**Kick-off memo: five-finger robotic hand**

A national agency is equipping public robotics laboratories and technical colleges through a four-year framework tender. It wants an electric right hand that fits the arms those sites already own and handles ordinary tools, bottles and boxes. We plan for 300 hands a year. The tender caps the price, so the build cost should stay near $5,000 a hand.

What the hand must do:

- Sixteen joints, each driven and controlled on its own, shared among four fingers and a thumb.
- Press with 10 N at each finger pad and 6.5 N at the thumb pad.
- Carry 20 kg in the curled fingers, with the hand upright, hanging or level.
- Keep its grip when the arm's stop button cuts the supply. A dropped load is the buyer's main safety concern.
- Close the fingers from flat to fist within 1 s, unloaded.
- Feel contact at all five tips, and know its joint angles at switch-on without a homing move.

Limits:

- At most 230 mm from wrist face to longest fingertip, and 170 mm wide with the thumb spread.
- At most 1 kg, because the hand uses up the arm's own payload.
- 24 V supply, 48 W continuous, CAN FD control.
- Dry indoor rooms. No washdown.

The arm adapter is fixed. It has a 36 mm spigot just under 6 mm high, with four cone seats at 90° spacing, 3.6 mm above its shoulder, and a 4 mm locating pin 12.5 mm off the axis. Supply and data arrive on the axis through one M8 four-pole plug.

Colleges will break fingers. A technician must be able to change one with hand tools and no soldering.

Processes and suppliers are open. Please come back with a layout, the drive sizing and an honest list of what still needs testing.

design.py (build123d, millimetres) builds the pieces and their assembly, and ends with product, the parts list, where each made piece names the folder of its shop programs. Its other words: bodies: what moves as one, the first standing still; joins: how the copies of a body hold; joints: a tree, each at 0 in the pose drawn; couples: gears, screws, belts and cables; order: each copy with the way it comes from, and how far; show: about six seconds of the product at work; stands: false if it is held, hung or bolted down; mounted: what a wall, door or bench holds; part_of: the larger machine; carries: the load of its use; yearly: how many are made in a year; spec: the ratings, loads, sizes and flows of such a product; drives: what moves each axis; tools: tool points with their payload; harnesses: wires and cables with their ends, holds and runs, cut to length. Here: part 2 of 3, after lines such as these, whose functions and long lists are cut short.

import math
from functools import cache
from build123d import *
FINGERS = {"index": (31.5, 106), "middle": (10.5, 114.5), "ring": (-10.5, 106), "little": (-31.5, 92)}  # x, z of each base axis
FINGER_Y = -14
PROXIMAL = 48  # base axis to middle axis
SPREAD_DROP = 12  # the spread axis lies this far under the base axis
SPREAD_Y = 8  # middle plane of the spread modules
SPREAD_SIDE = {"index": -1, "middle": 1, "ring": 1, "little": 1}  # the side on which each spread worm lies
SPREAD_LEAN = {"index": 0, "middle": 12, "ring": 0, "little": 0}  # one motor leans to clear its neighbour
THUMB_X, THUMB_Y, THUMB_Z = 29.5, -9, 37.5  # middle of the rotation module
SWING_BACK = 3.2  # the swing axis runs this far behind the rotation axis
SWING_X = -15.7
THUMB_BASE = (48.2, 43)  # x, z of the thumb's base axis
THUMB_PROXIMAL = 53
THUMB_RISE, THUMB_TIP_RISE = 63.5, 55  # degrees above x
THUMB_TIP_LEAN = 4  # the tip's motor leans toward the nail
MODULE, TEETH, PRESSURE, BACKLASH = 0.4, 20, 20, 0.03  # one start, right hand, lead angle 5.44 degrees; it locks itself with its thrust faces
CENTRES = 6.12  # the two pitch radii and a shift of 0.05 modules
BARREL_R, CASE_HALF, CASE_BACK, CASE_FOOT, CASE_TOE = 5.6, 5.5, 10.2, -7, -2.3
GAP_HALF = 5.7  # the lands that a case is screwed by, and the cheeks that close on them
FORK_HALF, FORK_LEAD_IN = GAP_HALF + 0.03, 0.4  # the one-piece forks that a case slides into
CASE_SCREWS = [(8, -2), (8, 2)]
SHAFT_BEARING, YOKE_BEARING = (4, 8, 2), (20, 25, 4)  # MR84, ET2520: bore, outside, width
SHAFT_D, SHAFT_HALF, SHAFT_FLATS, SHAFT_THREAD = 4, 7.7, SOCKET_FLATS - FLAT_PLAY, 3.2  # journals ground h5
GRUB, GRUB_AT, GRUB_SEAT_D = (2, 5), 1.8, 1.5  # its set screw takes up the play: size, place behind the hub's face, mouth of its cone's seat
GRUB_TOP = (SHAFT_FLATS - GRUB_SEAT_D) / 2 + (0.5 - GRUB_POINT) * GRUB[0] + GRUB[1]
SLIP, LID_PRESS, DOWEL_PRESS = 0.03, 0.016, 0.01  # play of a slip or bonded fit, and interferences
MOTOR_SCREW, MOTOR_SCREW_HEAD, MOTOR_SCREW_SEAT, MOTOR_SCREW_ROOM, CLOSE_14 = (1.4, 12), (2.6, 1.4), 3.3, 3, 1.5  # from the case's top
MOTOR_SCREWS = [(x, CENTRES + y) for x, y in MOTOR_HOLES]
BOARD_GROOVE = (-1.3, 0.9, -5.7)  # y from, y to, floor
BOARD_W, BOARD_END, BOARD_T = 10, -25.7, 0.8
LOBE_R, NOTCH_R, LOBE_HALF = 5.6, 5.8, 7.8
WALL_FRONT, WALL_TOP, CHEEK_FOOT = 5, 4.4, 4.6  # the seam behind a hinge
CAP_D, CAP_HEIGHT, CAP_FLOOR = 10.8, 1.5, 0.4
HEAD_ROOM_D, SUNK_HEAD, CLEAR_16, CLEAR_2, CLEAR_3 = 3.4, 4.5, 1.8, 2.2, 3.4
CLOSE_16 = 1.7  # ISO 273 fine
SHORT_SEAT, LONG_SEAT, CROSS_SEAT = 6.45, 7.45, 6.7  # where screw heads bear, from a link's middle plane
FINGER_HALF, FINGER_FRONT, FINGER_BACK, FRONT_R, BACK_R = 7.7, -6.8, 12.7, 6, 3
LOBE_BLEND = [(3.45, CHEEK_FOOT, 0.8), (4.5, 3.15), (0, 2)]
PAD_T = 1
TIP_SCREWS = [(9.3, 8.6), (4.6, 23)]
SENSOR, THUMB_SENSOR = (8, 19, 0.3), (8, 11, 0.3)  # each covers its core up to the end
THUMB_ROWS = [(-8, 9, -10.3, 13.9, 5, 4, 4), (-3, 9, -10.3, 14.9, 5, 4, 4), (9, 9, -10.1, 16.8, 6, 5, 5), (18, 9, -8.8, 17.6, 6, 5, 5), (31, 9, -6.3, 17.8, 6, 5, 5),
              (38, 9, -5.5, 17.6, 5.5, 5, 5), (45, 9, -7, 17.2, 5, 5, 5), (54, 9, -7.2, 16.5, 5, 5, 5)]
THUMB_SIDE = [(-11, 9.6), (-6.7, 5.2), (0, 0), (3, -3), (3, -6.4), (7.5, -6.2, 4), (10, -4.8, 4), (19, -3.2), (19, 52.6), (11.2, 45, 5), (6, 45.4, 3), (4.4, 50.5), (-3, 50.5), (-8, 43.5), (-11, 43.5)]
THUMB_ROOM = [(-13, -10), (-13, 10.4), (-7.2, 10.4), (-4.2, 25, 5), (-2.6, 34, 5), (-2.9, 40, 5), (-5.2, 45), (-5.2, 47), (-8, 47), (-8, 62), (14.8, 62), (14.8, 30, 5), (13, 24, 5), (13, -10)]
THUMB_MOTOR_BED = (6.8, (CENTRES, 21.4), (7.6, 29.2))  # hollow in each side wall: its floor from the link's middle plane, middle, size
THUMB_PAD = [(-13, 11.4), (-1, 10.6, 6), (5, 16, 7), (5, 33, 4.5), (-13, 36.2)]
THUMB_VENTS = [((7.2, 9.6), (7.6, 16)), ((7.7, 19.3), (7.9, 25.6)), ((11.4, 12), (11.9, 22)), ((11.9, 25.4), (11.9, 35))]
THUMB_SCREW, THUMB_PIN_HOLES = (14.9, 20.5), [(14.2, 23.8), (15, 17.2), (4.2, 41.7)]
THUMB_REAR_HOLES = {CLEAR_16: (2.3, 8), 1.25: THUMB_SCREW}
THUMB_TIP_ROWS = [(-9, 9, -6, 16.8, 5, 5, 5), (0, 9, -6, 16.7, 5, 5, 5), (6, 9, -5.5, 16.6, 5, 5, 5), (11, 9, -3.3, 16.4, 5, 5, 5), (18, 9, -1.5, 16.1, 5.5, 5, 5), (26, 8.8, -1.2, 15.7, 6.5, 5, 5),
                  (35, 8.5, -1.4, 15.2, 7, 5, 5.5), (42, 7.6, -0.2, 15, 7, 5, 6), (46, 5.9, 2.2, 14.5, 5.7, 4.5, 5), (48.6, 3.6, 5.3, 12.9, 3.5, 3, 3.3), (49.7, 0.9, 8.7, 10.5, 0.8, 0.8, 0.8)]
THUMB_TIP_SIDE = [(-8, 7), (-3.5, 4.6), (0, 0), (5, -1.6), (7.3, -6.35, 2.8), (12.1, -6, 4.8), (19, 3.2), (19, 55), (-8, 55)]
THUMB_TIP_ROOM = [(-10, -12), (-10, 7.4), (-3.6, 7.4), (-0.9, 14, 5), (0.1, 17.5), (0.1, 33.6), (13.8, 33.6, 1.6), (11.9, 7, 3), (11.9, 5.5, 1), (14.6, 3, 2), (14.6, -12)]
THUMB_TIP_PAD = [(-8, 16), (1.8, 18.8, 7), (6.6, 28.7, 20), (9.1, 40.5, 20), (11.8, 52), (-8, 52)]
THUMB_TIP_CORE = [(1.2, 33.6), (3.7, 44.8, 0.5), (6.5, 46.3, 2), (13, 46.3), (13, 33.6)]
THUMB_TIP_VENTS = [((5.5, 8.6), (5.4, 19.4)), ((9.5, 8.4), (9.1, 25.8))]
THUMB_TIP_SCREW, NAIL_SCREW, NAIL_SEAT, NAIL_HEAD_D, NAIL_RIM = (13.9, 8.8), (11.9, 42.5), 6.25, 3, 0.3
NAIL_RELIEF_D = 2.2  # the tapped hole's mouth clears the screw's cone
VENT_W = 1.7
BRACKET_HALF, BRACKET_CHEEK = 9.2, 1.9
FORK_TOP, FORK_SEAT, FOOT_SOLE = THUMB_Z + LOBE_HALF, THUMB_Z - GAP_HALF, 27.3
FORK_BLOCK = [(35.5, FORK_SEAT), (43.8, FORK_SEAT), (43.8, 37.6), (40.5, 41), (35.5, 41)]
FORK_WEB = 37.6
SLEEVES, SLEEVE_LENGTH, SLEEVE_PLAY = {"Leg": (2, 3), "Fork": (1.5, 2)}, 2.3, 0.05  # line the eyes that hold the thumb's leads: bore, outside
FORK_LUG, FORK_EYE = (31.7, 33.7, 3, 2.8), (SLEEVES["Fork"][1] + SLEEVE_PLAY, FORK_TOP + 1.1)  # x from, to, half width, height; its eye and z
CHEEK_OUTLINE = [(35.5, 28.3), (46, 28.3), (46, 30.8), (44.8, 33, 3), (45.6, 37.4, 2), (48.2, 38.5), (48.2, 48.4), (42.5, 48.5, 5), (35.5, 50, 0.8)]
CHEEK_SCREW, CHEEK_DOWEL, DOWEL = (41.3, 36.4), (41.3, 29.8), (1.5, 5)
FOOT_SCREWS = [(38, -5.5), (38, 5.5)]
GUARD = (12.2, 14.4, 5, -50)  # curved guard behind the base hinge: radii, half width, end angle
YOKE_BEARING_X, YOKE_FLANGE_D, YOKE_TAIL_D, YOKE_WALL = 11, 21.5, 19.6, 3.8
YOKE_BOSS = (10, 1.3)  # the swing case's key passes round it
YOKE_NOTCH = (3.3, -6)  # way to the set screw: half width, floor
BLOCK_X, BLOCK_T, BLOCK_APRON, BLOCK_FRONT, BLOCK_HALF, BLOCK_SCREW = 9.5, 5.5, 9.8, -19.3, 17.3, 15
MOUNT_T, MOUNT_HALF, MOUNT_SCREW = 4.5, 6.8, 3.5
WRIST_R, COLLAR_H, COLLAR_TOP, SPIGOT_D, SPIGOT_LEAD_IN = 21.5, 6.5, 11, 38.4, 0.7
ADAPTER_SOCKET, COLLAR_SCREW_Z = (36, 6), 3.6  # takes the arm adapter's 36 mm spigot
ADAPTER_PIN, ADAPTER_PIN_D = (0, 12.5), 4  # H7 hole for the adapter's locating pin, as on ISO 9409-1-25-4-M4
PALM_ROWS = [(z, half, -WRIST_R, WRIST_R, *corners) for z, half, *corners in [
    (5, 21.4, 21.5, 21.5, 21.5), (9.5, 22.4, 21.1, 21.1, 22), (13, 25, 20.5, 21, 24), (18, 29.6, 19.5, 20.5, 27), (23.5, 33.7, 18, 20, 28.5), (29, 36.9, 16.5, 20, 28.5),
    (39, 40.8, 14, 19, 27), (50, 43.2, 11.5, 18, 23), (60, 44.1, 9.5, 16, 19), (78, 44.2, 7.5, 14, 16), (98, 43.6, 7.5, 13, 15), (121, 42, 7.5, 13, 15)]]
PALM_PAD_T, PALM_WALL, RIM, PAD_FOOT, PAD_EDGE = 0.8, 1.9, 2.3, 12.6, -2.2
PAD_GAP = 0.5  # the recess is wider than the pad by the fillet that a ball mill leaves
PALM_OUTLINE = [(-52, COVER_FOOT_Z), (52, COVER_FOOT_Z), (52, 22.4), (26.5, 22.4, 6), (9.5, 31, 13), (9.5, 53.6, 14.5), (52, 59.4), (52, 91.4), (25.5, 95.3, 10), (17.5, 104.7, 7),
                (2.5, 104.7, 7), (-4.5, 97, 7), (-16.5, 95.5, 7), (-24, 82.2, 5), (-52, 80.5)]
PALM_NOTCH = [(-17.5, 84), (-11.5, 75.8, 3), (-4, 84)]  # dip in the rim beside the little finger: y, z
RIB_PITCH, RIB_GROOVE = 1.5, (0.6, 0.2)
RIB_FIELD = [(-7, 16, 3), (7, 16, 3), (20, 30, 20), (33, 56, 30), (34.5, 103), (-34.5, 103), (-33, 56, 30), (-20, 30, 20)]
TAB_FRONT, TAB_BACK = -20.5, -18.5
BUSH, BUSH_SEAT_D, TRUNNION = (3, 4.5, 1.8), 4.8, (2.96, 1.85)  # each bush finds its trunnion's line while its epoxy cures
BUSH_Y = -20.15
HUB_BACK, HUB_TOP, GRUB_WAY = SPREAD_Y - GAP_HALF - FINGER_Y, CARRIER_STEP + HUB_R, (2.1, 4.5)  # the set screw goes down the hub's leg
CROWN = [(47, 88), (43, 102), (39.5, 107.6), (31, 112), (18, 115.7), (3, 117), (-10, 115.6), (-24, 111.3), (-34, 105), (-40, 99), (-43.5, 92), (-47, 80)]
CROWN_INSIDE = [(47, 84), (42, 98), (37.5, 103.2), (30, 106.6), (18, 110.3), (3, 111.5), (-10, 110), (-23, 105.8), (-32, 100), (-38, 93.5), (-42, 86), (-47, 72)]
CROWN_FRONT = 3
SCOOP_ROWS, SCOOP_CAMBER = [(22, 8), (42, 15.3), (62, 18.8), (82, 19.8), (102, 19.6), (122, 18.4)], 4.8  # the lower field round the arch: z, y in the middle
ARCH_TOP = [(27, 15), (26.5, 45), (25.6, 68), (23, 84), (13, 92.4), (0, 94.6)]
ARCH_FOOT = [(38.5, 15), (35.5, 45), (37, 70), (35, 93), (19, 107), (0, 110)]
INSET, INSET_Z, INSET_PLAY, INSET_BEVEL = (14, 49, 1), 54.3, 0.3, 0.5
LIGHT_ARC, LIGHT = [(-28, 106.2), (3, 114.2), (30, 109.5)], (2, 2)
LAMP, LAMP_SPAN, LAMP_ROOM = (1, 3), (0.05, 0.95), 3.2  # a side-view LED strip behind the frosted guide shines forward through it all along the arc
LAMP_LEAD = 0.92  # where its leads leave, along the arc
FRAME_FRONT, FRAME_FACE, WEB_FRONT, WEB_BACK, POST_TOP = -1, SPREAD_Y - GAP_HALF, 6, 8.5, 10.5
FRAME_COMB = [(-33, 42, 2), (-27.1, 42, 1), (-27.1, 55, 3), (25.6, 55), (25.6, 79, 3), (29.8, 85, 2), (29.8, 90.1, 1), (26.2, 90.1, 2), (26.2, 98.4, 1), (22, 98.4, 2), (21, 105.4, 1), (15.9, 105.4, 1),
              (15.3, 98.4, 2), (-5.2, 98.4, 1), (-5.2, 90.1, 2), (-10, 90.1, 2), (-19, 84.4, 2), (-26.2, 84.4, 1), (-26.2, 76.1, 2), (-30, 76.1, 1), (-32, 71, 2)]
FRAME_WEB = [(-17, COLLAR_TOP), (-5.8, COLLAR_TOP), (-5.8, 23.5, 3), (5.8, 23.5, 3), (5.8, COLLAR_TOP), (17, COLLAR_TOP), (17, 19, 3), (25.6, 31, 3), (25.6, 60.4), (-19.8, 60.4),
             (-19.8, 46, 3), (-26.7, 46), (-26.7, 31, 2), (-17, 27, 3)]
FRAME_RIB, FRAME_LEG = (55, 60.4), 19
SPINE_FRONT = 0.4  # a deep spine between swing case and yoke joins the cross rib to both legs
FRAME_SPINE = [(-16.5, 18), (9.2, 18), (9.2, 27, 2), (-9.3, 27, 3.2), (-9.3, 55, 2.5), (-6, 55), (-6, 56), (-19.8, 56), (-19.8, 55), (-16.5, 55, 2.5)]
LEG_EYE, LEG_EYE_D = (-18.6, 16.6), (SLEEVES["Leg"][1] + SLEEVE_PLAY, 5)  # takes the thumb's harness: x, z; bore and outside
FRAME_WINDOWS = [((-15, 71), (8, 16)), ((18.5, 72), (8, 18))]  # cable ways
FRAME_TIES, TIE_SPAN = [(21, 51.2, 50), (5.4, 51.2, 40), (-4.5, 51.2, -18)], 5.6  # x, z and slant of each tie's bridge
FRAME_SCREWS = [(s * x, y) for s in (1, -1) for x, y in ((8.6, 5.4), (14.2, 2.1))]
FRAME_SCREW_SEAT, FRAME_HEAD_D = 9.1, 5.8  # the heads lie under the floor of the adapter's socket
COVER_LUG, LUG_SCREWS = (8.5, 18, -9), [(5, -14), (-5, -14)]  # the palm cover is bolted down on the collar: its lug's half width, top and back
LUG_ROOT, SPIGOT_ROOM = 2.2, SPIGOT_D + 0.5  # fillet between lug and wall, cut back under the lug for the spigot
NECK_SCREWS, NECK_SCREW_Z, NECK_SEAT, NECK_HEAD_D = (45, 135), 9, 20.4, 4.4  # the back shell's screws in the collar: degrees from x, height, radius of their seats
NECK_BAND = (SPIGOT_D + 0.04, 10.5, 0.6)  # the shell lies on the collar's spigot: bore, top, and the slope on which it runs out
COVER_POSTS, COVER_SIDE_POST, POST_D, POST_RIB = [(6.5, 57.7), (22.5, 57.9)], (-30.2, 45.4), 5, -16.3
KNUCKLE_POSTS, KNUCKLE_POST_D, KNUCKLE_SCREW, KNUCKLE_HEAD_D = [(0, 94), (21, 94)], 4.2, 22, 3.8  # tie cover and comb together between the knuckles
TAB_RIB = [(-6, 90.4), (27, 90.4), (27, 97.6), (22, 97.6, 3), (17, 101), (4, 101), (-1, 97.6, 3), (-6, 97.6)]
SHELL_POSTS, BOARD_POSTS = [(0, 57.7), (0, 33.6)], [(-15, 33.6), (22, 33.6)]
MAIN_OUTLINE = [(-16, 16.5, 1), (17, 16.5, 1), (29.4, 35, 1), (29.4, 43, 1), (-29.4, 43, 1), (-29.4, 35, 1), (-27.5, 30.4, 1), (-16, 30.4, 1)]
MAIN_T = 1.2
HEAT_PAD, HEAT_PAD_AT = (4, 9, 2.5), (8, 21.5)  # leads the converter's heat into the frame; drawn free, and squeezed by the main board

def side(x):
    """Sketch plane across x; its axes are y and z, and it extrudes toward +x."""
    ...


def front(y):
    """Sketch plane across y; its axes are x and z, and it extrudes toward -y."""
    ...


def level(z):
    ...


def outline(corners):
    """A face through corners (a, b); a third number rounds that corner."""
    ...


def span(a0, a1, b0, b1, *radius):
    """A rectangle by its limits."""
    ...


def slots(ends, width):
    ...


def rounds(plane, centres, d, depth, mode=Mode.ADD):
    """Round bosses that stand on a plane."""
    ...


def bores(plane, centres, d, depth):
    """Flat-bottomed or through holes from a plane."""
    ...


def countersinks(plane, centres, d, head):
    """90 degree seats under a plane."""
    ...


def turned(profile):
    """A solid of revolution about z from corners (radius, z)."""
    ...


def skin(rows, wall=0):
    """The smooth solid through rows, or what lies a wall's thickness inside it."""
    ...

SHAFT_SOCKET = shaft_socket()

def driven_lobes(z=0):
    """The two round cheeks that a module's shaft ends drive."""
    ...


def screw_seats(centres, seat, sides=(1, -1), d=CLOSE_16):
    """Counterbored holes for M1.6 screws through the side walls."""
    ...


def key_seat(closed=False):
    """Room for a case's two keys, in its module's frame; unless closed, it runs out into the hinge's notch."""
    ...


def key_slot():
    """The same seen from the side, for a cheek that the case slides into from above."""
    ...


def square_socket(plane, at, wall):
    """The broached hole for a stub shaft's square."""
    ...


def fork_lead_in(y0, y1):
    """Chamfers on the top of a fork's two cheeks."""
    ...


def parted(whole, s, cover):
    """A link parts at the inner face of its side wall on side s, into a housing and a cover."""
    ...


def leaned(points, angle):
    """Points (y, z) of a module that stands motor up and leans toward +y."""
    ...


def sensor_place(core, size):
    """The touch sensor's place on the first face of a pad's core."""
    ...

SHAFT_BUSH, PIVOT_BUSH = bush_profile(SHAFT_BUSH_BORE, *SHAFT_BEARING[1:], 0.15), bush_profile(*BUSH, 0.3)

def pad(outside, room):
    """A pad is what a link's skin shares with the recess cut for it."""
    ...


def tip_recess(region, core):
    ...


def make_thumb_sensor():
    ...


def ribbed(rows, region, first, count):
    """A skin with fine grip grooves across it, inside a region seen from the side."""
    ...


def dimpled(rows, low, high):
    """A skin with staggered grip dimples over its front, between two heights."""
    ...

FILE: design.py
# ================================================================ thumb
@cache
def thumb_pad_room():
    with BuildPart() as room:
        with BuildSketch(side(0)):
            add(outline(THUMB_PAD))
        extrude(amount=14, both=True)
        add(skin(THUMB_ROWS, PAD_T), mode=Mode.SUBTRACT)
    return room.part


@cache
def thumb_link():
    depth, middle, size = THUMB_MOTOR_BED
    with BuildPart() as link:
        add(skin(THUMB_ROWS))
        with BuildSketch(side(0)):
            add(outline(THUMB_SIDE))
            Circle(NOTCH_R, mode=Mode.SUBTRACT)
            add(slots(THUMB_VENTS, VENT_W), mode=Mode.SUBTRACT)
        extrude(amount=12, both=True, mode=Mode.INTERSECT)
        add(thumb_pad_room(), mode=Mode.SUBTRACT)
        with BuildSketch(side(0)):
            add(outline(THUMB_ROOM))
        extrude(amount=GAP_HALF, both=True, mode=Mode.SUBTRACT)
        with BuildSketch(side(0)):
            with Locations(middle):
                RectangleRounded(*size, 1.6)
        extrude(amount=depth, both=True, mode=Mode.SUBTRACT)
        for s in (1, -1):  # the caps lie in shallow wells
            bores(side(s * LOBE_HALF), [(0, THUMB_PROXIMAL)], 2 * NOTCH_R, s * 3)
        driven_lobes(THUMB_PROXIMAL)
        screw_seats(CASE_SCREWS, LONG_SEAT)
        add(Rot(0, 180, 0) * key_seat(), mode=Mode.SUBTRACT)
        screw_seats([THUMB_SCREW], CROSS_SEAT, [1], CLEAR_16)
        bores(side(GAP_HALF), [THUMB_SCREW], 1.6, -4.6)
        bores(side(GAP_HALF), THUMB_PIN_HOLES, 1.1, 4)
        for d, at in THUMB_REAR_HOLES.items():
            bores(side(-GAP_HALF), [at], d, -4)
    return link.part


def make_thumb_housing():
    return parted(thumb_link(), 1, cover=False)


def make_thumb_cover():
    return parted(thumb_link(), 1, cover=True)


def thumb_pad_skin():
    return ribbed(THUMB_ROWS, THUMB_PAD, 13, 14)


def make_thumb_pad():
    return pad(thumb_pad_skin(), thumb_pad_room())


@cache
def thumb_tip_link():
    with BuildPart() as link:
        add(skin(THUMB_TIP_ROWS))
        with BuildSketch(side(0)):
            add(outline(THUMB_TIP_SIDE))
            Circle(NOTCH_R, mode=Mode.SUBTRACT)
            add(slots(THUMB_TIP_VENTS, VENT_W), mode=Mode.SUBTRACT)
        extrude(amount=12, both=True, mode=Mode.INTERSECT)
        add(tip_recess(THUMB_TIP_PAD, THUMB_TIP_CORE), mode=Mode.SUBTRACT)
        with BuildSketch(side(0)):
            add(outline(THUMB_TIP_ROOM))
        extrude(amount=GAP_HALF, both=True, mode=Mode.SUBTRACT)
        screw_seats(leaned(CASE_SCREWS, THUMB_TIP_LEAN), LONG_SEAT)
        add(Rot(-THUMB_TIP_LEAN, 0, 0) * Rot(0, 180, 0) * key_seat(), mode=Mode.SUBTRACT)
        screw_seats([THUMB_TIP_SCREW], CROSS_SEAT, [1], CLEAR_16)
        bores(side(GAP_HALF), [THUMB_TIP_SCREW, NAIL_SCREW], 1.6, -4.6)
        bores(side(GAP_HALF), [NAIL_SCREW], CLEAR_16, 3)
        bores(side(NAIL_SEAT + 0.5), [NAIL_SCREW], NAIL_HEAD_D + 1, 3)
        countersinks(side(NAIL_SEAT + 0.5), [NAIL_SCREW], CLEAR_16, NAIL_HEAD_D + 1)
        countersinks(side(GAP_HALF), [NAIL_SCREW], 1.6, NAIL_RELIEF_D)
    return link.part


def make_thumb_tip():
    return parted(thumb_tip_link(), 1, cover=False)


def make_thumb_tip_cover():
    return parted(thumb_tip_link(), 1, cover=True)


@cache
def thumb_tip_pad_room():
    with BuildPart() as room:
        add(tip_recess(THUMB_TIP_PAD, THUMB_TIP_CORE))
        add(sensor_place(THUMB_TIP_CORE, THUMB_SENSOR) * make_thumb_sensor(), mode=Mode.SUBTRACT)
        with BuildSketch(level(THUMB_TIP_CORE[0][1] + 0.2)):  # hollow over the motor's tail
            add(span(-CASE_HALF, CASE_HALF, 0.3, 16, 2.5))
        extrude(amount=-20, mode=Mode.SUBTRACT)
    return room.part


def thumb_tip_pad_skin():
    return dimpled(THUMB_TIP_ROWS, 28, 46)


def make_thumb_tip_pad():
    return pad(thumb_tip_pad_skin(), thumb_tip_pad_room())


def fork_lobe(z, height):
    """A cheek on the rotation shaft, reaching out to the bracket."""
    with BuildSketch(level(z)) as lobe:
        with Locations((THUMB_X, 0)):
            add(outline([(0, -LOBE_R), (FORK_WEB - THUMB_X, -LOBE_R), (FORK_WEB - THUMB_X, LOBE_R), (CHEEK_FOOT, LOBE_R), *((z, y, *r) for y, z, *r in LOBE_BLEND)]))
            Circle(LOBE_R)
            add(SHAFT_SOCKET, rotation=90, mode=Mode.SUBTRACT)
    extrude(lobe.sketch, amount=height)


def make_thumb_fork():
    """The bracket's block with the upper cheek of the rotation hinge; y = 0 is the thumb's middle plane."""
    with BuildPart() as fork:
        with BuildSketch(front(0)):
            add(outline(FORK_BLOCK))
        extrude(amount=BRACKET_HALF, both=True)
        with BuildSketch(front(0)):
            add(span(FORK_BLOCK[0][0], FORK_WEB, FORK_SEAT, FORK_TOP))
        extrude(amount=LOBE_R, both=True)
        fork_lobe(FORK_TOP, GAP_HALF - LOBE_HALF)
        with BuildSketch(level(FORK_TOP)):
            add(span(*FORK_LUG[:2], -FORK_LUG[2], FORK_LUG[2], 0.5))
        extrude(amount=FORK_LUG[3])
        bores(side(FORK_LUG[0]), [(0, FORK_EYE[1])], FORK_EYE[0], 4)
        for s in (1, -1):
            bores(front(s * BRACKET_HALF), [CHEEK_SCREW], 2, s * 5.5)
        bores(level(FORK_SEAT), FOOT_SCREWS, 1.6, 4.6)
    return fork.part


def make_thumb_foot():
    """The lower cheek of the rotation hinge, with the guard that curves up behind the base hinge."""
    inner, outer, half, end = GUARD
    with BuildPart() as foot:
        with BuildSketch(front(0)):
            add(span(FORK_BLOCK[0][0], FORK_BLOCK[1][0] + 1, FOOT_SOLE, FORK_SEAT))
        extrude(amount=BRACKET_HALF, both=True)
        with BuildSketch(front(0)):
            with Locations(THUMB_BASE):
                Circle(outer)
                Circle(inner, mode=Mode.SUBTRACT)
                add(outline([(0, 0), (0, -30), (30 * math.cos(math.radians(end)), 30 * math.sin(math.radians(end)))]), mode=Mode.INTERSECT)
                add(span(-5, 0, -outer, -inner))
        extrude(amount=half, both=True)
        fork_lobe(FORK_SEAT, GAP_HALF - LOBE_HALF)
        bores(level(FORK_SEAT), FOOT_SCREWS, CLEAR_16, -5)
        bores(level(FORK_SEAT - 1), FOOT_SCREWS, HEAD_ROOM_D, -5)
        for s in (1, -1):
            bores(front(s * BRACKET_HALF), [CHEEK_DOWEL], DOWEL[0] - DOWEL_PRESS, s * (DOWEL[1] - BRACKET_CHEEK + 0.3))
    return foot.part


def thumb_cheek(s):
    """A side plate of the bracket; its boss holds the base shaft still."""
    face = s * (BRACKET_HALF + BRACKET_CHEEK)
    with BuildPart() as cheek:
        with BuildSketch(front(face)):
            add(outline(CHEEK_OUTLINE))
        extrude(amount=s * BRACKET_CHEEK)
        rounds(front(face), [THUMB_BASE], 2 * LOBE_R - 0.2, face - s * GAP_HALF)
        with BuildSketch(front(s * GAP_HALF)):
            with Locations(THUMB_BASE):
                add(SHAFT_SOCKET, rotation=THUMB_RISE - 90)
        extrude(amount=-s * (SHAFT_HALF - GAP_HALF + 0.3), mode=Mode.SUBTRACT)
        bores(front(face), [THUMB_BASE], 2.5, s * 0.2)
        bores(front(face), [CHEEK_SCREW], CLEAR_2, s * BRACKET_CHEEK)
        bores(front(face), [CHEEK_DOWEL], DOWEL[0] + 0.05, s * BRACKET_CHEEK)
        countersinks(Plane((CHEEK_SCREW[0], face, CHEEK_SCREW[1]), z_dir=(0, s, 0)), [(0, 0)], CLEAR_2, SUNK_HEAD)
    return cheek.part


def make_thumb_front_cheek():
    return thumb_cheek(-1)


def make_thumb_rear_cheek():
    return thumb_cheek(1)


YOKE_END = SWING_X + GAP_HALF - THUMB_X
YOKE_SEAT = YOKE_BEARING_X - THUMB_X

YOKE_SHOULDER = YOKE_SEAT + YOKE_BEARING[2]
YOKE_STEP = YOKE_END + YOKE_BOSS[1]
YOKE_PROFILE = [(YOKE_BOSS[0] / 2, YOKE_END), (YOKE_BOSS[0] / 2, YOKE_STEP), (YOKE_TAIL_D / 2 - 0.5, YOKE_STEP), (YOKE_TAIL_D / 2, YOKE_STEP + 0.5),
                (YOKE_TAIL_D / 2, YOKE_SEAT - 1), ((YOKE_BEARING[0] - SLIP) / 2, YOKE_SEAT - 0.3),
                ((YOKE_BEARING[0] - SLIP) / 2, YOKE_SHOULDER), (YOKE_FLANGE_D / 2, YOKE_SHOULDER), (YOKE_FLANGE_D / 2, WALL_TOP)]


def make_thumb_yoke():
    """Sleeve round the rotation motor: the swing shaft turns its far end, and its ears hold the rotation case."""
    with BuildPart() as yoke:
        turned([(0, YOKE_END), *YOKE_PROFILE, (0, WALL_TOP)])
        with BuildSketch(side(0)):
            with Locations((-SWING_BACK, 0)):
                add(span(-12, 18, YOKE_SHOULDER + 1, 8))
                add(outline([(1.6, -20), (10.4, -20), (10.4, WALL_TOP, 1), (WALL_FRONT, WALL_TOP), (WALL_FRONT, -2), (1.6, -4)]), mode=Mode.SUBTRACT)
                Circle(NOTCH_R)
                add(key_slot())
        extrude(amount=12, both=True, mode=Mode.SUBTRACT)
        with BuildSketch(front(0)):
            add(span(-FORK_HALF, FORK_HALF, YOKE_SHOULDER + 1, 8))
            add(span(-GAP_HALF, GAP_HALF, YOKE_END + YOKE_WALL, YOKE_SEAT - 1.5, 2.1))
            for s in (1, -1):
                add(span(s * FINGER_HALF, s * 12, YOKE_SHOULDER + 1, 8))
        extrude(amount=12, both=True, mode=Mode.SUBTRACT)
        with BuildSketch(level(0)):  # motor and board pass through the journal
            add(outline([(-GAP_HALF, -6.7, 3.1), (GAP_HALF, -6.7, 3.1), (GAP_HALF, 8.2, 4.5), (-GAP_HALF, 8.2, 4.5)]))
        extrude(amount=YOKE_SEAT - 4, mode=Mode.SUBTRACT)
        fork_lead_in(0, 12)
        square_socket(level(YOKE_END), (0, 0), YOKE_WALL)
        with BuildSketch(front(YOKE_NOTCH[1])):
            add(span(-YOKE_NOTCH[0], YOKE_NOTCH[0], YOKE_END, YOKE_END + YOKE_WALL + 1))
        extrude(amount=6, mode=Mode.SUBTRACT)
        bores(front(0), [(0, YOKE_END + GRUB_AT)], GRUB[0], 12)
        screw_seats([(y - SWING_BACK, z) for y, z in CASE_SCREWS], SHORT_SEAT)
    return yoke.part


SWING_Y = THUMB_Y + SWING_BACK


def make_bearing_block():
    """Carries the yoke's bearing; its origin is on the swing axis, and its tongue sits in the frame."""
    sole, nose = WEB_FRONT - SWING_Y, BLOCK_FRONT - SWING_Y
    with BuildPart() as block:
        with BuildSketch(side(0)):
            add(outline([(sole, -BLOCK_HALF), (sole, BLOCK_HALF), (0, BLOCK_HALF, 3), (nose, 12, 3), (nose, -12, 3), (0, -BLOCK_HALF, 3)]))
            add(span(0, sole + 2.3, -7, 7, 1))
        extrude(amount=BLOCK_T)
        with BuildSketch(side(0)):  # apron that shields the motor's board
            add(span(nose, nose + 1.6, -9, 9))
        extrude(amount=BLOCK_APRON)
        bores(front(nose), [(BLOCK_APRON - 2, s * 6.5) for s in (1, -1)], 1.6, -2)
        bores(side(0), [(0, 0)], YOKE_BEARING[1] - 1.6, BLOCK_T)
        bores(side(BLOCK_T - YOKE_BEARING[2]), [(0, 0)], YOKE_BEARING[1] + SLIP, BLOCK_APRON)
        bores(front(sole), [(BLOCK_T / 2, s * BLOCK_SCREW) for s in (1, -1)], 2, 5)
    return block.part


def make_swing_mount():
    """Holds the swing module by one side, with a ledge against its back; drawn in that module's frame."""
    sole = SWING_Y - WEB_FRONT
    with BuildPart() as mount:
        with BuildSketch(side(-GAP_HALF)):
            add(span(sole, CASE_BACK + 2, -MOUNT_HALF, MOUNT_HALF))
            Circle(2.6, mode=Mode.SUBTRACT)
        extrude(amount=-MOUNT_T)
        with BuildSketch(side(-GAP_HALF)):
            add(span(CASE_BACK + 0.03, CASE_BACK + 2, -MOUNT_HALF, MOUNT_HALF))
        extrude(amount=2)
        screw_seats(CASE_SCREWS, LONG_SEAT, sides=[-1])
        add(key_seat(closed=True), mode=Mode.SUBTRACT)
        bores(front(sole), [(-GAP_HALF - MOUNT_T / 2, s * MOUNT_SCREW) for s in (1, -1)], 2, -5)
    return mount.part


# ================================================================ palm
BLOCK_SCREWS = [(BLOCK_X + BLOCK_T / 2, THUMB_Z + s * BLOCK_SCREW) for s in (1, -1)]
TIE_HOLES = [(x + s * TIE_SPAN / 2 * math.cos(math.radians(slant)), z - s * TIE_SPAN / 2 * math.sin(math.radians(slant))) for x, z, slant in FRAME_TIES for s in (1, -1)]
MOUNT_SCREWS = [(SWING_X - GAP_HALF - MOUNT_T / 2, THUMB_Z + s * MOUNT_SCREW) for s in (1, -1)]


def spread_place(finger):
    x, z = FINGERS[finger]
    return Pos(x, SPREAD_Y, z - SPREAD_DROP) * Rot(0, SPREAD_LEAN[finger], 0) * Rot(0, 0, -90 * SPREAD_SIDE[finger])


def spread_screws(finger):
    return [(p.X, p.Z) for p in ((spread_place(finger) * Pos(0, *hole)).position for hole in CASE_SCREWS)]


def neck_planes(radius):
    """Planes that face outward at the back shell's two neck screws."""
    return [Plane(Vector(radius, 0, NECK_SCREW_Z).rotate(Axis.Z, angle), z_dir=Vector(1, 0, 0).rotate(Axis.Z, angle)) for angle in NECK_SCREWS]


def sunk_from_behind(y, centres):
    countersinks(Plane((0, y, 0), (1, 0, 0), (0, 1, 0)), [(x, -z) for x, z in centres], CLEAR_2, SUNK_HEAD)


def make_wrist_collar():
    socket, depth = ADAPTER_SOCKET[0] / 2, ADAPTER_SOCKET[1]
    with BuildPart() as collar:
        turned([(socket + 0.5, 0), (WRIST_R - 0.3, 0), (WRIST_R, 0.3), (WRIST_R, COLLAR_H), (SPIGOT_D / 2, COLLAR_H), (SPIGOT_D / 2, COLLAR_TOP - SPIGOT_LEAD_IN),
                (SPIGOT_D / 2 - SPIGOT_LEAD_IN, COLLAR_TOP), (4, COLLAR_TOP), (4, depth), (socket, depth), (socket, 0.5)])  # the middle is tapped M8 x 0.5 for the socket
        bores(level(depth), [ADAPTER_PIN], ADAPTER_PIN_D, COLLAR_TOP)
        countersinks(Plane((*ADAPTER_PIN, depth), z_dir=(0, 0, -1)), [(0, 0)], ADAPTER_PIN_D, ADAPTER_PIN_D + 0.6)
        bores(level(depth), FRAME_SCREWS + LUG_SCREWS, CLEAR_3, COLLAR_TOP)
        bores(level(depth), FRAME_SCREWS + LUG_SCREWS, FRAME_HEAD_D, FRAME_SCREW_SEAT - depth)
        for plane in neck_planes(SPIGOT_D / 2):
            bores(plane.offset(1), [(0, 0)], 2, -5.8)
        for k in range(4):
            bores(side(0).rotated((0, 0, 45 + 90 * k)).offset(socket - 1), [(0, COLLAR_SCREW_Z)], 3, 6)
    return collar.part


def make_palm_frame():
    """The comb in front carries the spread modules, the web behind the thumb and the main board."""
    with BuildPart() as frame:
        with BuildSketch(front(FRAME_FACE)):
            add(outline(FRAME_COMB))
            for middle, size in FRAME_WINDOWS:
                with Locations(middle):
                    RectangleRounded(*size, 3.2, mode=Mode.SUBTRACT)
        extrude(amount=FRAME_FACE - FRAME_FRONT)
        with BuildSketch(front(WEB_BACK)):
            add(outline(FRAME_WEB))
            add(span(BLOCK_X - 0.03, BLOCK_X + BLOCK_T + 0.03, THUMB_Z - 10.5, THUMB_Z + 10.5, 1.6), mode=Mode.SUBTRACT)
        extrude(amount=WEB_BACK - WEB_FRONT)
        with BuildSketch(front(WEB_FRONT)):  # cross rib and legs
            add(span(-19.8, 30, *FRAME_RIB))
            add(span(-30, 30, 0, FRAME_LEG))
            add(outline(FRAME_WEB), mode=Mode.INTERSECT)
        extrude(amount=WEB_FRONT - FRAME_FRONT)
        with BuildSketch(front(WEB_FRONT)):
            add(outline(FRAME_SPINE))
            add(outline(FRAME_WEB), mode=Mode.INTERSECT)
        extrude(amount=WEB_FRONT - SPINE_FRONT)
        rounds(front(FRAME_FRONT), [LEG_EYE], LEG_EYE_D[1], -SLEEVE_LENGTH)
        bores(front(FRAME_FRONT), [LEG_EYE], LEG_EYE_D[0], -SLEEVE_LENGTH)
        rounds(front(POST_TOP), SHELL_POSTS + BOARD_POSTS, POST_D, POST_TOP - WEB_BACK)
        bores(front(POST_TOP), SHELL_POSTS + BOARD_POSTS, 2, 5.6)
        bores(front(WEB_BACK), BLOCK_SCREWS + MOUNT_SCREWS, CLEAR_2, WEB_BACK - WEB_FRONT)
        sunk_from_behind(WEB_BACK, BLOCK_SCREWS + MOUNT_SCREWS)  # flush heads leave 1.5 under the main board's fuses
        bores(front(WEB_BACK), COVER_POSTS + [COVER_SIDE_POST], CLEAR_2, WEB_BACK - FRAME_FRONT)
        bores(front(WEB_BACK), TIE_HOLES, 3, WEB_BACK - WEB_FRONT)
        holes = [p for finger in FINGERS for p in spread_screws(finger)]
        bores(front(FRAME_FACE), holes, CLOSE_16, 3)
        bores(front(SPREAD_Y - LONG_SEAT), holes, HEAD_ROOM_D, 3)
        for finger in FINGERS:
            add(spread_place(finger) * key_seat(closed=True), mode=Mode.SUBTRACT)
        bores(front(FRAME_FACE), KNUCKLE_POSTS, 2, FRAME_FACE - FRAME_FRONT)
        bores(level(COLLAR_TOP), FRAME_SCREWS, 3, 6.7)
    return frame.part


@cache
def palm_skin(wall=0):
    return skin(PALM_ROWS, wall)


@cache
def palm_pad_room(gap=0):
    with BuildPart() as room:
        with BuildSketch(front(PAD_EDGE + gap)):
            add(outline(PALM_OUTLINE))
            offset(amount=gap - RIM)
            add(span(-60, 60, 0, PAD_FOOT - gap), mode=Mode.SUBTRACT)
        extrude(amount=25)
        with BuildSketch(side(-38)):
            add(Pos(0, 1.5 * gap - RIM) * outline([(-20.5, 86), (*PALM_NOTCH[1][:1], PALM_NOTCH[1][1] - 1.2, 5), (-0.8, 86)]))
        extrude(amount=-15, mode=Mode.SUBTRACT)
        add(palm_skin(PALM_PAD_T), mode=Mode.SUBTRACT)
    return room.part


PIVOTS = [(x, z - SPREAD_DROP) for x, z in FINGERS.values()]


def make_palm_cover():
    posts, (half, top, back) = COVER_POSTS + [COVER_SIDE_POST], COVER_LUG
    with BuildPart() as lug:
        with BuildSketch(front(back)):
            add(span(-half, half, COLLAR_TOP, top, 1))
        extrude(amount=WRIST_R)
        add(palm_skin((PALM_PAD_T + PALM_WALL) / 2), mode=Mode.INTERSECT)
        bores(level(COLLAR_TOP), LUG_SCREWS, 3, top)
    with BuildPart() as cover:
        add(palm_skin())
        with BuildSketch(front(0)):
            add(outline(PALM_OUTLINE))
        extrude(amount=30, mode=Mode.INTERSECT)
        add(palm_skin(PALM_WALL), mode=Mode.SUBTRACT)
        with BuildSketch(side(-38)):
            add(outline(PALM_NOTCH))
        extrude(amount=-10, mode=Mode.SUBTRACT)
        with BuildSketch(front(TAB_BACK)):  # a tab for each knuckle's front bearing
            for x, z in PIVOTS:
                outer = round(x / PIVOTS[0][0])  # the outer two run into the side walls
                with Locations((x + 1.2 * outer, z)):
                    RectangleRounded(13 + 2.4 * abs(outer), 7.2, 1)
            add(outline(TAB_RIB))
        extrude(amount=TAB_BACK - TAB_FRONT)
        rounds(front(FRAME_FRONT), posts, POST_D, FRAME_FRONT + WRIST_R - PALM_WALL + 0.4)
        rounds(front(FRAME_FRONT), KNUCKLE_POSTS, KNUCKLE_POST_D, FRAME_FRONT - TAB_BACK)
        with BuildSketch(front(POST_RIB)):  # a rib ties the side post to the wall
            add(Pos(*COVER_SIDE_POST) * span(-11, 4, -26, 3, 3))
        extrude(amount=POST_RIB + WRIST_R - PALM_WALL + 0.4)
        add(lug.part)
        fillet(cover.edges(Select.NEW), LUG_ROOT)
        bores(level(0), [(0, 0)], SPIGOT_ROOM, COLLAR_TOP)
        add(palm_pad_room(PAD_GAP), mode=Mode.SUBTRACT)
        bores(front(TAB_BACK), PIVOTS, BUSH_SEAT_D, TAB_BACK - BUSH_Y)
        bores(front(FRAME_FRONT), KNUCKLE_POSTS, CLEAR_2, WRIST_R)
        countersinks(front(PALM_PAD_T - WRIST_R), KNUCKLE_POSTS, CLEAR_2, KNUCKLE_HEAD_D)
        bores(front(FRAME_FRONT), posts, 2, 6)
    return cover.part


def palm_pad_skin():
    with BuildPart() as outside:
        add(palm_skin())
        with BuildSketch(front(RIB_GROOVE[1] - WRIST_R)):  # fine ribs, inside a smooth border
            add(outline(PALM_OUTLINE))
            offset(amount=-2 * RIM)
            add(outline(RIB_FIELD), mode=Mode.INTERSECT)
            for k in range(60):
                add(span(-50, 50, 15.2 + k * RIB_PITCH + RIB_GROOVE[0], 15.2 + (k + 1) * RIB_PITCH), mode=Mode.SUBTRACT)
        extrude(amount=1, mode=Mode.SUBTRACT)
    return outside.part


def make_palm_pad():
    return pad(palm_pad_skin(), palm_pad_room())


def arched(points, y, foot=0):
    """A closed line across y: a smooth curve through points (x, z), squared off underneath."""
    curve = [Vector(x, y, z) for x, z in points]
    ends = [curve[-1], Vector(curve[-1].X, y, foot), Vector(curve[0].X, y, foot), curve[0]]
    return Wire([Edge.make_spline(curve), *(Edge.make_line(a, b) for a, b in zip(ends, ends[1:]))])


def crown(points, bevel_from, foot):
    """All that lies under the back shell's top edge, which is bevelled toward the back."""
    return Solid.make_loft([arched([(x, z - drop) for x, z in points], y, foot) for y, drop in ((-1, 0), (bevel_from, 0), (24, 0.7 * (24 - bevel_from)))], ruled=True)


def scoop(wall=0):
    """What is taken off the back round the raised arch."""
    sections = []
    for z, y in SCOOP_ROWS:
        a, b, up = Vector(-48, y - wall - SCOOP_CAMBER, z), Vector(48, y - wall - SCOOP_CAMBER, z), Vector(0, 30, 0)
        sections.append(Wire([Edge.make_three_point_arc(a, (0, y - wall, z), b), Edge.make_line(b, b + up), Edge.make_line(b + up, a + up), Edge.make_line(a + up, a)]))
    arch = [arched(half + [(-x, z) for x, z in half[-2::-1]], y - 1.6 * wall) for half, y in ((ARCH_FOOT, 8), (ARCH_TOP, 22))]
    return Solid.make_loft(sections).cut(Solid.make_loft(arch, ruled=True), Solid.make_box(100, 12, 130, Plane((-50, -3.5 - 1.6 * wall, 0))))


LIGHT_LINE = Edge.make_three_point_arc(*LIGHT_ARC)
LIGHT_GROOVE = LIGHT[0] + 0.2


def light_arc(width, start=0, end=1):
    with BuildSketch() as sketch:
        SlotArc(Edge.make_three_point_arc(*(LIGHT_LINE @ t for t in (start, 0.5, end))), width)
    return sketch.sketch


def on_light_groove(t, lift=0):
    """A point over the groove's lower wall, by its share of the arc."""
    return LIGHT_LINE @ t + (LIGHT_LINE @ t - LIGHT_LINE.arc_center).normalized() * (lift - LIGHT_GROOVE / 2)


def make_back_shell():
    floor, (bore, band, slope) = WRIST_R - INSET[2], NECK_BAND
    with BuildPart() as room:
        add(palm_skin(PALM_WALL))
        add(crown(CROWN_INSIDE, 12, COLLAR_H - 1), mode=Mode.INTERSECT)
        add(scoop(1.4), mode=Mode.SUBTRACT)
        revolve(Plane.YZ * outline([(-bore / 2, 0), (-bore / 2, band), (-bore, band + slope * bore / 2), (-bore, 0)]), Axis.Z, mode=Mode.SUBTRACT)
    with BuildPart() as shell:
        add(palm_skin())
        add(crown(CROWN, 14.5, COLLAR_H), mode=Mode.INTERSECT)
        add(scoop(), mode=Mode.SUBTRACT)
        with BuildSketch(side(0)):  # the seam, which steps back behind the knuckles
            add(outline([(-5, 0), (0, 0), (0, 93), (CROWN_FRONT, 99), (CROWN_FRONT, 125), (-5, 125)]))
        extrude(amount=50, both=True, mode=Mode.SUBTRACT)
        add(room.part, mode=Mode.SUBTRACT)
        with BuildSketch(side(25)):  # way for the thumb's bracket as it swings
            add(outline([(-1, 21), (7.6, 27, 3), (7.6, 45, 3), (-1, 57)]))
        extrude(amount=25, mode=Mode.SUBTRACT)
        with BuildSketch(side(-37)):  # the rim falls away beside the little finger
            add(outline([(-1, 80.5), (8, 90, 6), (8, 112), (-1, 112)]))
        extrude(amount=-10, mode=Mode.SUBTRACT)
        for post, end in zip(SHELL_POSTS, (POST_TOP, POST_TOP + MAIN_T)):
            rounds(front(floor), [post], POST_D + 0.4, floor - end)
        with BuildSketch(front(floor)):
            with Locations((0, INSET_Z)):
                SlotOverall(INSET[1] + INSET_PLAY, INSET[0] + INSET_PLAY, rotation=90)
        extrude(amount=-3, mode=Mode.SUBTRACT)
        for rise in (-0.2, 1):  # the bevel round the inset
            with BuildSketch(front(WRIST_R - INSET_BEVEL + rise)):
                with Locations((0, INSET_Z)):
                    SlotOverall(INSET[1] + INSET_PLAY + 2 * rise, INSET[0] + INSET_PLAY + 2 * rise, rotation=90)
        loft(ruled=True, mode=Mode.SUBTRACT)
        bores(front(floor), SHELL_POSTS, CLEAR_2, 12)
        sunk_from_behind(floor, SHELL_POSTS)
        for plane in neck_planes(NECK_SEAT):
            bores(plane, [(0, 0)], CLEAR_2, -3)
            bores(plane, [(0, 0)], NECK_HEAD_D, 5)
        with BuildSketch(front(CROWN_FRONT)):
            add(light_arc(LIGHT_GROOVE))
        extrude(amount=-LIGHT[1], mode=Mode.SUBTRACT)
        with BuildSketch(front(CROWN_FRONT)):  # the lamp's room, and the way for its leads
            add(light_arc(LIGHT_GROOVE, *LAMP_SPAN))
            add(Pos(on_light_groove(LAMP_LEAD)) * span(-LIGHT_GROOVE / 2, LIGHT_GROOVE / 2, -5, 1))
        extrude(amount=-LIGHT[1] - LAMP_ROOM, mode=Mode.SUBTRACT)
    return shell.part


def make_back_inset():
    with BuildPart() as inset:
        with BuildSketch():
            SlotOverall(INSET[1], INSET[0], rotation=90)
        extrude(amount=INSET[2])
    return inset.part


def make_light_guide():
    with BuildPart() as guide:
        with BuildSketch():
            add(light_arc(LIGHT[0]))
        extrude(amount=LIGHT[1])
    return guide.part


def make_status_lamp():
    """The strip as it lies, stuck on the groove's lower wall."""
    with BuildPart() as lamp:
        with BuildSketch():
            with BuildLine():
                for lift in (0, LAMP[0]):
                    ThreePointArc(*(on_light_groove(t, lift) for t in (LAMP_SPAN[0], 0.5, LAMP_SPAN[1])))
                for t in LAMP_SPAN:
                    Line(on_light_groove(t), on_light_groove(t, LAMP[0]))
            make_face()
        extrude(amount=LAMP[1])
    return lamp.part


def make_pivot_bush():
    with BuildPart() as bush:
        turned(PIVOT_BUSH)
    return bush.part


def make_main_board():
    """Seen from the back of the hand, so its x runs toward the little finger."""
    with BuildPart() as board:
        with BuildSketch():
            add(outline([(-x, *rest) for x, *rest in MAIN_OUTLINE]))
        extrude(amount=MAIN_T)
        bores(Plane.XY, [(-x, z) for x, z in BOARD_POSTS + SHELL_POSTS[1:]], CLEAR_2, MAIN_T)
    return board.part


def make_heat_pad():
    with BuildPart() as heat_pad:
        Box(*HEAT_PAD, align=(Align.CENTER, Align.CENTER, Align.MAX))
    return heat_pad.part


def make_wrist_socket():
    """M8 four-pole panel connector to IEC 61076-2-104; its flange bears on z = 0."""
    with BuildPart() as socket:
        with BuildSketch():
            RegularPolygon(5, 6, major_radius=False, rotation=30)
        extrude(amount=-1.5)
        rounds(level(-5.8), [(0, 0)], 8, 10.8)
        bores(level(-5.8), [(0, 0)], 5.6, 5)
        rounds(level(-0.8), [(-1.7, -0.5), (1.7, -0.5), (-1.1, 1.45), (1.1, 1.45)], 1, -4)
    return socket.part


# ================================================================ standard parts
def make_pan_screw(d, length):
    head, height = 2 * d, 0.8 * d + 0.02 * (d < 2)
    with BuildPart() as screw:
        turned([(0, -length), (0.38 * d, -length), (d / 2, 0.12 * d - length), (d / 2, 0), (head / 2, 0), (head / 2, 0.45 * height), (0.3 * head, height), (0, height)])
        with BuildSketch(level(height)):
            Rectangle(d, d / 4)
            Rectangle(d / 4, d)
        extrude(amount=-0.55 * height, mode=Mode.SUBTRACT)
    return screw.part


def make_socket_screw(d, length, head, key, point=0.12):
    """head: the corners (radius, z) from the shank's top round to the top face; point: the tip's chamfer in diameters."""
    top = head[-1][1]
    with BuildPart() as screw:
        turned([(0, -length), ((0.5 - point) * d, -length), (d / 2, point * d - length), *head, (0, top)])
        with BuildSketch(level(top)):
            RegularPolygon(key / 2, 6, major_radius=False)
        extrude(amount=-0.44 * d, mode=Mode.SUBTRACT)
    return screw.part


def make_cap_screw(d, length, head, height, key):
    return make_socket_screw(d, length, [(d / 2, 0), (head / 2, 0), (head / 2, height)], key)


def make_dowel(d, length):
    with BuildPart() as dowel:
        rounds(Plane.XY, [(0, 0)], d, length)
        chamfer(dowel.edges().filter_by(GeomType.CIRCLE), d / 10)
    return dowel.part


def make_sleeve(bore, outside):
    with BuildPart() as sleeve:
        Cylinder(outside / 2, SLEEVE_LENGTH)
        Hole(bore / 2)
    return sleeve.part


# ================================================================ where the links and modules stand
def thumb_frame(origin, rise):
    return Location(Plane(origin, (0, -1, 0), (math.cos(math.radians(rise)), 0, math.sin(math.radians(rise)))))


def point(place, *xyz):
    return [round(v, 3) for v in (place * Pos(*xyz)).position]


def way(place, *xyz):
    return [round(v, 5) for v in ((place * Pos(*xyz)).position - place.position).normalized()]


def facing(at, normal):
    return Location(Plane(at, z_dir=normal))


BASE = {f: Pos(x, FINGER_Y, z) for f, (x, z) in FINGERS.items()}
MIDDLE = {f: place * Pos(0, 0, PROXIMAL) for f, place in BASE.items()}
SWING = Pos(SWING_X, SWING_Y, THUMB_Z) * Rot(180, 0, 0)
ROTATION = Pos(THUMB_X, THUMB_Y, THUMB_Z) * Rot(0, 90, 0)
BRACKET = Pos(0, THUMB_Y, 0)
THUMB = thumb_frame((THUMB_BASE[0], THUMB_Y, THUMB_BASE[1]), THUMB_RISE)
THUMB_TIP = thumb_frame((THUMB * Pos(0, 0, THUMB_PROXIMAL)).position, THUMB_TIP_RISE)
MAIN = Location(Plane((0, POST_TOP, 0), (-1, 0, 0), (0, 1, 0)))
LAMP_PLACE = Location(front(CROWN_FRONT + LIGHT[1] + LAMP_ROOM))
EYES = {"Leg": facing((LEG_EYE[0], FRAME_FRONT + SLEEVE_LENGTH / 2, LEG_EYE[1]), (0, -1, 0)), "Fork": BRACKET * facing((sum(FORK_LUG[:2]) / 2, 0, FORK_EYE[1]), (1, 0, 0))}
ACROSS = Location(Plane.YZ)  # lays a round piece along a module's output


class Drive:
    """One worm module. The link `case` carries its case and motor, the link `output` its shaft and wheel."""
    every = {}

    def __init__(self, joint, place, size, case, output, limits, speed, rides=False, turn=0, sense=1, one_end=0, bushed=False):
        self.joint, self.place, self.size, self.case, self.output = joint, place, size, case, output
        self.limits, self.speed, self.rides = limits, speed, rides  # rides: the case is on the link that moves
        self.sense = sense  # -1 where the joint counts against the module's own x
        self.one_end, self.bushed = one_end, bushed  # the side on which a stub shaft drives; bronze in place of balls
        self.shaft = place * Rot(turn, 0, 0) * ACROSS
        self.worm = place * Pos(0, CENTRES, 0) * Rot(0, 0, -90 - TEETH * turn)
        self.motor, self.motor_shaft = place * Pos(0, CENTRES, CASE_FOOT), self.worm * Pos(0, 0, CASE_FOOT)
        self.board_y = BOARD_GROOVE[0] + BOARD_T if size == "Strong" else BOARD_GROOVE[1]
        Drive.every[joint] = self
        self.number = len(Drive.every)
        like = sum(d.size == size for d in Drive.every.values())
        self.stator, self.rotor = f"{size} gearmotor-{like}", f"{size} gearmotor shaft-{like}"
        like = sum(bool(d.one_end) == bool(one_end) for d in Drive.every.values())
        self.axle = f"{'Stub' if one_end else 'Output'} shaft-{like}"
        like = sum(d.bushed == bushed for d in Drive.every.values())
        rings = ["Shaft bush"] if bushed else ["Shaft bearing outer", "Shaft bearing inner"]
        self.bearings = [[f"{name}-{n}" for name in rings] for n in (2 * like - 1, 2 * like)]  # in the case, in the lid

    def copy(self, piece):
        return f"{piece}-{self.number}"


# Ranges are the controller's. It also bars poses in which digits meet each other or the palm, which a range can't say
for f in FINGERS:
    Drive(f"{f} spread", spread_place(f), "Small", "palm", f"{f} knuckle", [-10, 10], 113, turn=SPREAD_LEAN[f], sense=-SPREAD_SIDE[f], one_end=SPREAD_SIDE[f])
    Drive(f"{f} base", BASE[f], "Strong", f"{f} knuckle", f"{f} proximal", [0, 92.3], 125, bushed=True)
    Drive(f"{f} bend", MIDDLE[f], "Small", f"{f} proximal", f"{f} tip", [0, 100], 125)
Drive("thumb swing", SWING, "Slow", "palm", "thumb yoke", [0, 80], 89, turn=-90, one_end=1)
Drive("thumb rotation", ROTATION, "Slow", "thumb yoke", "thumb bracket", [0, 65.3], 110, bushed=True)
Drive("thumb base", THUMB * Rot(0, 180, 0), "Strong", "thumb proximal", "thumb bracket", [0, 50], 115, rides=True, bushed=True)
Drive("thumb bend", THUMB_TIP * Rot(-THUMB_TIP_LEAN, 0, 0) * Rot(0, 180, 0), "Small", "thumb tip", "thumb proximal", [0, 70], 115, rides=True,
      turn=THUMB_TIP_RISE - THUMB_RISE - THUMB_TIP_LEAN)
DRIVE = Drive.every
DRIVES = list(DRIVE.values())
DIGITS = [*FINGERS, "thumb"]

# Small parts by kind: (place, link, what they fasten).
SMALL = {}


def fasten(piece, places, link, purpose):
    SMALL.setdefault(piece, []).extend((place, link, purpose) for place in places)


def from_sides(place, centres, seat, sides=(1, -1)):
    return [place * facing((s * seat, y, z), (s, 0, 0)) for s in sides for y, z in centres]


def from_behind(centres, y):
    return [facing((x, y, z), (0, 1, 0)) for x, z in centres]


def cap_hinge(place, link, purpose):
    fasten("Hinge cap", from_sides(place, [(0, 0)], LOBE_HALF), link, f"{purpose} caps")
    fasten("Screw M1.6x3", from_sides(place, [(0, 0)], LOBE_HALF + CAP_FLOOR), link, f"{purpose} cap screws")

for f in FINGERS:
    fasten("Screw M1.6x4", [facing((x, SPREAD_Y - LONG_SEAT, z), (0, -1, 0)) for x, z in spread_screws(f)], "palm", f"{f} spread")
    fasten("Screw M1.6x3", from_sides(BASE[f], CASE_SCREWS, SHORT_SEAT), f"{f} knuckle", f"{f} base")
    fasten("Screw M1.6x3", from_sides(MIDDLE[f], CASE_SCREWS, SHORT_SEAT), f"{f} proximal", f"{f} bend")
    fasten("Screw M1.6x4", from_sides(MIDDLE[f], TIP_SCREWS, SHORT_SEAT, [-1]), f"{f} tip", f"{f} tip cover")
    fasten("Set screw M2x5", [BASE[f] * Pos(0, HUB_BACK - GRUB_AT, GRUB_TOP - SPREAD_DROP)], f"{f} knuckle", f"{f} hub")
    cap_hinge(BASE[f], f"{f} proximal", f"{f} base")
    cap_hinge(MIDDLE[f], f"{f} tip", f"{f} bend")
cap_hinge(THUMB_TIP, "thumb proximal", "thumb bend")
fasten("Screw M1.6x4", from_sides(SWING, CASE_SCREWS, LONG_SEAT, [-1]), "palm", "thumb swing")
fasten("Set screw M2x5", [SWING * facing((GAP_HALF + GRUB_AT, GRUB_TOP, 0), (0, 1, 0))], "thumb yoke", "thumb hub")
for d in DRIVES:
    fasten("Screw M1.4x12", [d.place * Pos(x, y, MOTOR_SCREW_SEAT) for x, y in MOTOR_SCREWS], d.case, f"{d.joint} motor")
fasten("Screw M1.6x3", from_sides(ROTATION, CASE_SCREWS, SHORT_SEAT), "thumb yoke", "thumb rotation")
fasten("Screw M1.6x4", from_sides(THUMB, CASE_SCREWS, LONG_SEAT) + from_sides(THUMB, [THUMB_SCREW], CROSS_SEAT, [1]), "thumb proximal", "thumb base")
fasten("Screw M1.6x4", from_sides(DRIVE["thumb bend"].place, CASE_SCREWS, LONG_SEAT) + from_sides(THUMB_TIP, [THUMB_TIP_SCREW], CROSS_SEAT, [1]), "thumb tip", "thumb bend")
fasten("Sunk screw M1.6x4", from_sides(THUMB_TIP, [NAIL_SCREW], NAIL_SEAT + NAIL_RIM, [1]), "thumb tip", "thumb bend")
fasten("Screw M1.6x4", [BRACKET * facing((x, y, FORK_SEAT - 1), (0, 0, -1)) for x, y in FOOT_SCREWS], "thumb bracket", "foot")
for s, cheek in ((1, "rear"), (-1, "front")):
    outside = s * (BRACKET_HALF + BRACKET_CHEEK)
    fasten("Sunk screw M2x6", [BRACKET * facing((CHEEK_SCREW[0], outside, CHEEK_SCREW[1]), (0, s, 0))], "thumb bracket", f"{cheek} cheek")
    fasten("Dowel", [BRACKET * facing((CHEEK_DOWEL[0], outside - s * (DOWEL[1] + 0.3), CHEEK_DOWEL[1]), (0, s, 0))], "thumb bracket", "dowels")
fasten("Sunk screw M2x6", from_behind(BLOCK_SCREWS, WEB_BACK), "palm", "block")
fasten("Sunk screw M2x6", from_behind(MOUNT_SCREWS, WEB_BACK), "palm", "mount")
fasten("Screw M2x5", from_behind(BOARD_POSTS, POST_TOP + MAIN_T), "palm", "main board")
fasten("Sunk screw M2x22", [facing((x, PALM_PAD_T - WRIST_R, z), (0, -1, 0)) for x, z in KNUCKLE_POSTS], "palm", "palm cover")
fasten("Screw M2x8", from_behind([COVER_SIDE_POST], FRAME_FACE), "palm", "palm cover")
fasten("Screw M2x14", from_behind(COVER_POSTS, WEB_BACK), "palm", "palm cover")
fasten("Sunk screw M2x14", from_behind(SHELL_POSTS, WRIST_R - INSET[2]), "palm", "back shell")
fasten("Screw M3x6", [facing((x, y, FRAME_SCREW_SEAT), (0, 0, -1)) for x, y in FRAME_SCREWS], "palm", "frame")
fasten("Screw M3x8", [facing((x, y, FRAME_SCREW_SEAT), (0, 0, -1)) for x, y in LUG_SCREWS], "palm", "cover lug")
fasten("Screw M2x5", map(Location, neck_planes(NECK_SEAT)), "palm", "back shell")
# The set screws' cones seat in countersinks of the adapter's spigot and draw the collar onto its face; the adapter's pin takes the twist.
fasten("Set screw M3x4", [Rot(0, 0, 45 + 90 * k) * facing((WRIST_R - 0.6, 0, COLLAR_SCREW_Z), (1, 0, 0)) for k in range(4)], "palm", "adapter")


def places(piece):
    return [place for place, _, _ in SMALL[piece]]


# ================================================================ pieces, links, joins and order
SATIN, BRIGHT, PAD_GREY = "#c6c7c9 aluminium", "stainless steel", "#4b4b4d rubber"
MADE = {
    ("aluminium 6061-T6", SATIN): ["Wrist collar", "Palm cover", "Back shell", "Fingertip", "Fingertip cover", "Lead clip",
                                   "Thumb housing", "Thumb cover", "Thumb tip", "Thumb tip cover", "Bearing block", "Swing mount"],
    ("aluminium 7075-T6", SATIN): ["Palm frame", "Knuckle carrier", "Proximal housing", "Proximal cover", "Thumb yoke", "Thumb fork", "Thumb foot", "Thumb front cheek", "Thumb rear cheek"],
    ("stainless steel 304", BRIGHT): ["Worm case"],
    ("stainless steel 303", BRIGHT): ["Case lid", "Hinge cap"],
    ("stainless steel 420", BRIGHT): ["Output shaft", "Stub shaft"],
    ("case-hardening steel 16MnCr5", "steel"): ["Worm", "Worm wheel"],
    ("phosphor bronze", "bronze"): ["Worm cup", "Worm bush", "Shaft bush", "Pivot bush"],
    ("silicone", PAD_GREY): ["Palm pad", "Proximal pad", "Fingertip pad", "Thumb pad", "Thumb tip pad"],
    ("acrylic", "#e9e9e4 plastic"): ["Back inset"],
    ("acrylic", "#5fdcf0 plastic"): ["Light guide"],
    ("FR4", "black plastic"): ["Joint board", "Main board"],
}
GEARMOTORS = {"Small": ("coreless brushless gear motor 10 x 24 with three Hall sensors, 12 V 3 W, 32000 rpm, planetary 64:1", 13),
              "Strong": ("coreless brushless gear motor 13 x 30 with three Hall sensors, 12 V 5 W, 25000 rpm, planetary 56:1", 24),
              "Slow": ("coreless brushless gear motor 10 x 24 with three Hall sensors, 12 V 3 W, 32000 rpm, planetary 80:1", 13)}
# Rated and peak N m at the joint. With 73% in the gearhead and 30% in the worm and its bearings, they give 1.0, 1.1 and 1.25 N m an ampere,
# stall at 1.0, 1.85 and 1.25 N m, and run free at 150, 134 and 120 degrees a second. The peaks are the drivers' current limits.
TORQUE = {"Small": (0.42, 0.55), "Strong": (0.65, 1.1), "Slow": (0.52, 0.9)}
BEARINGS = {"Shaft": "ball bearing MR84 4 x 8 x 2", "Yoke": "thin ball bearing ET2520ZZ 20 x 25 x 4"}
# Screws are of class 8.8 or better.
PAN_SCREWS = [(1.6, 3), (1.6, 4), (2, 5), (2, 8), (2, 14)]
STANDARD = {**{f"Screw M{d}x{length}": f"ISO7045 M{d}x{length}" for d, length in PAN_SCREWS},
            "Sunk screw M2x6": "ISO10642 M2x6", "Sunk screw M2x14": "ISO10642 M2x14", "Screw M3x6": "ISO4762 M3x6", "Screw M3x8": "ISO4762 M3x8", "Dowel": "ISO2338 1.5x5"}
# Diameter, pitch, and where the thread starts and ends under the top face, or under the head of the cap screw.
OTHER_SCREWS = {"Sunk screw M1.6x4": ("countersunk socket screw M1.6 x 4, head 3", 1.6, 0.35, 1, 4),
                "Sunk screw M2x22": ("countersunk socket screw M2 x 22, head 3.8", 2, 0.4, 0.9, KNUCKLE_SCREW),
                "Screw M1.4x12": ("socket head cap screw M1.4 x 12, head 2.6, class 12.9", MOTOR_SCREW[0], 0.3, 0.6, MOTOR_SCREW[1]),
                "Set screw M2x5": ("cone point socket set screw M2 x 5", GRUB[0], 0.4, 0, GRUB[1]),
                "Set screw M3x4": ("cone point socket set screw M3 x 4", 3, 0.5, 0, 4)}
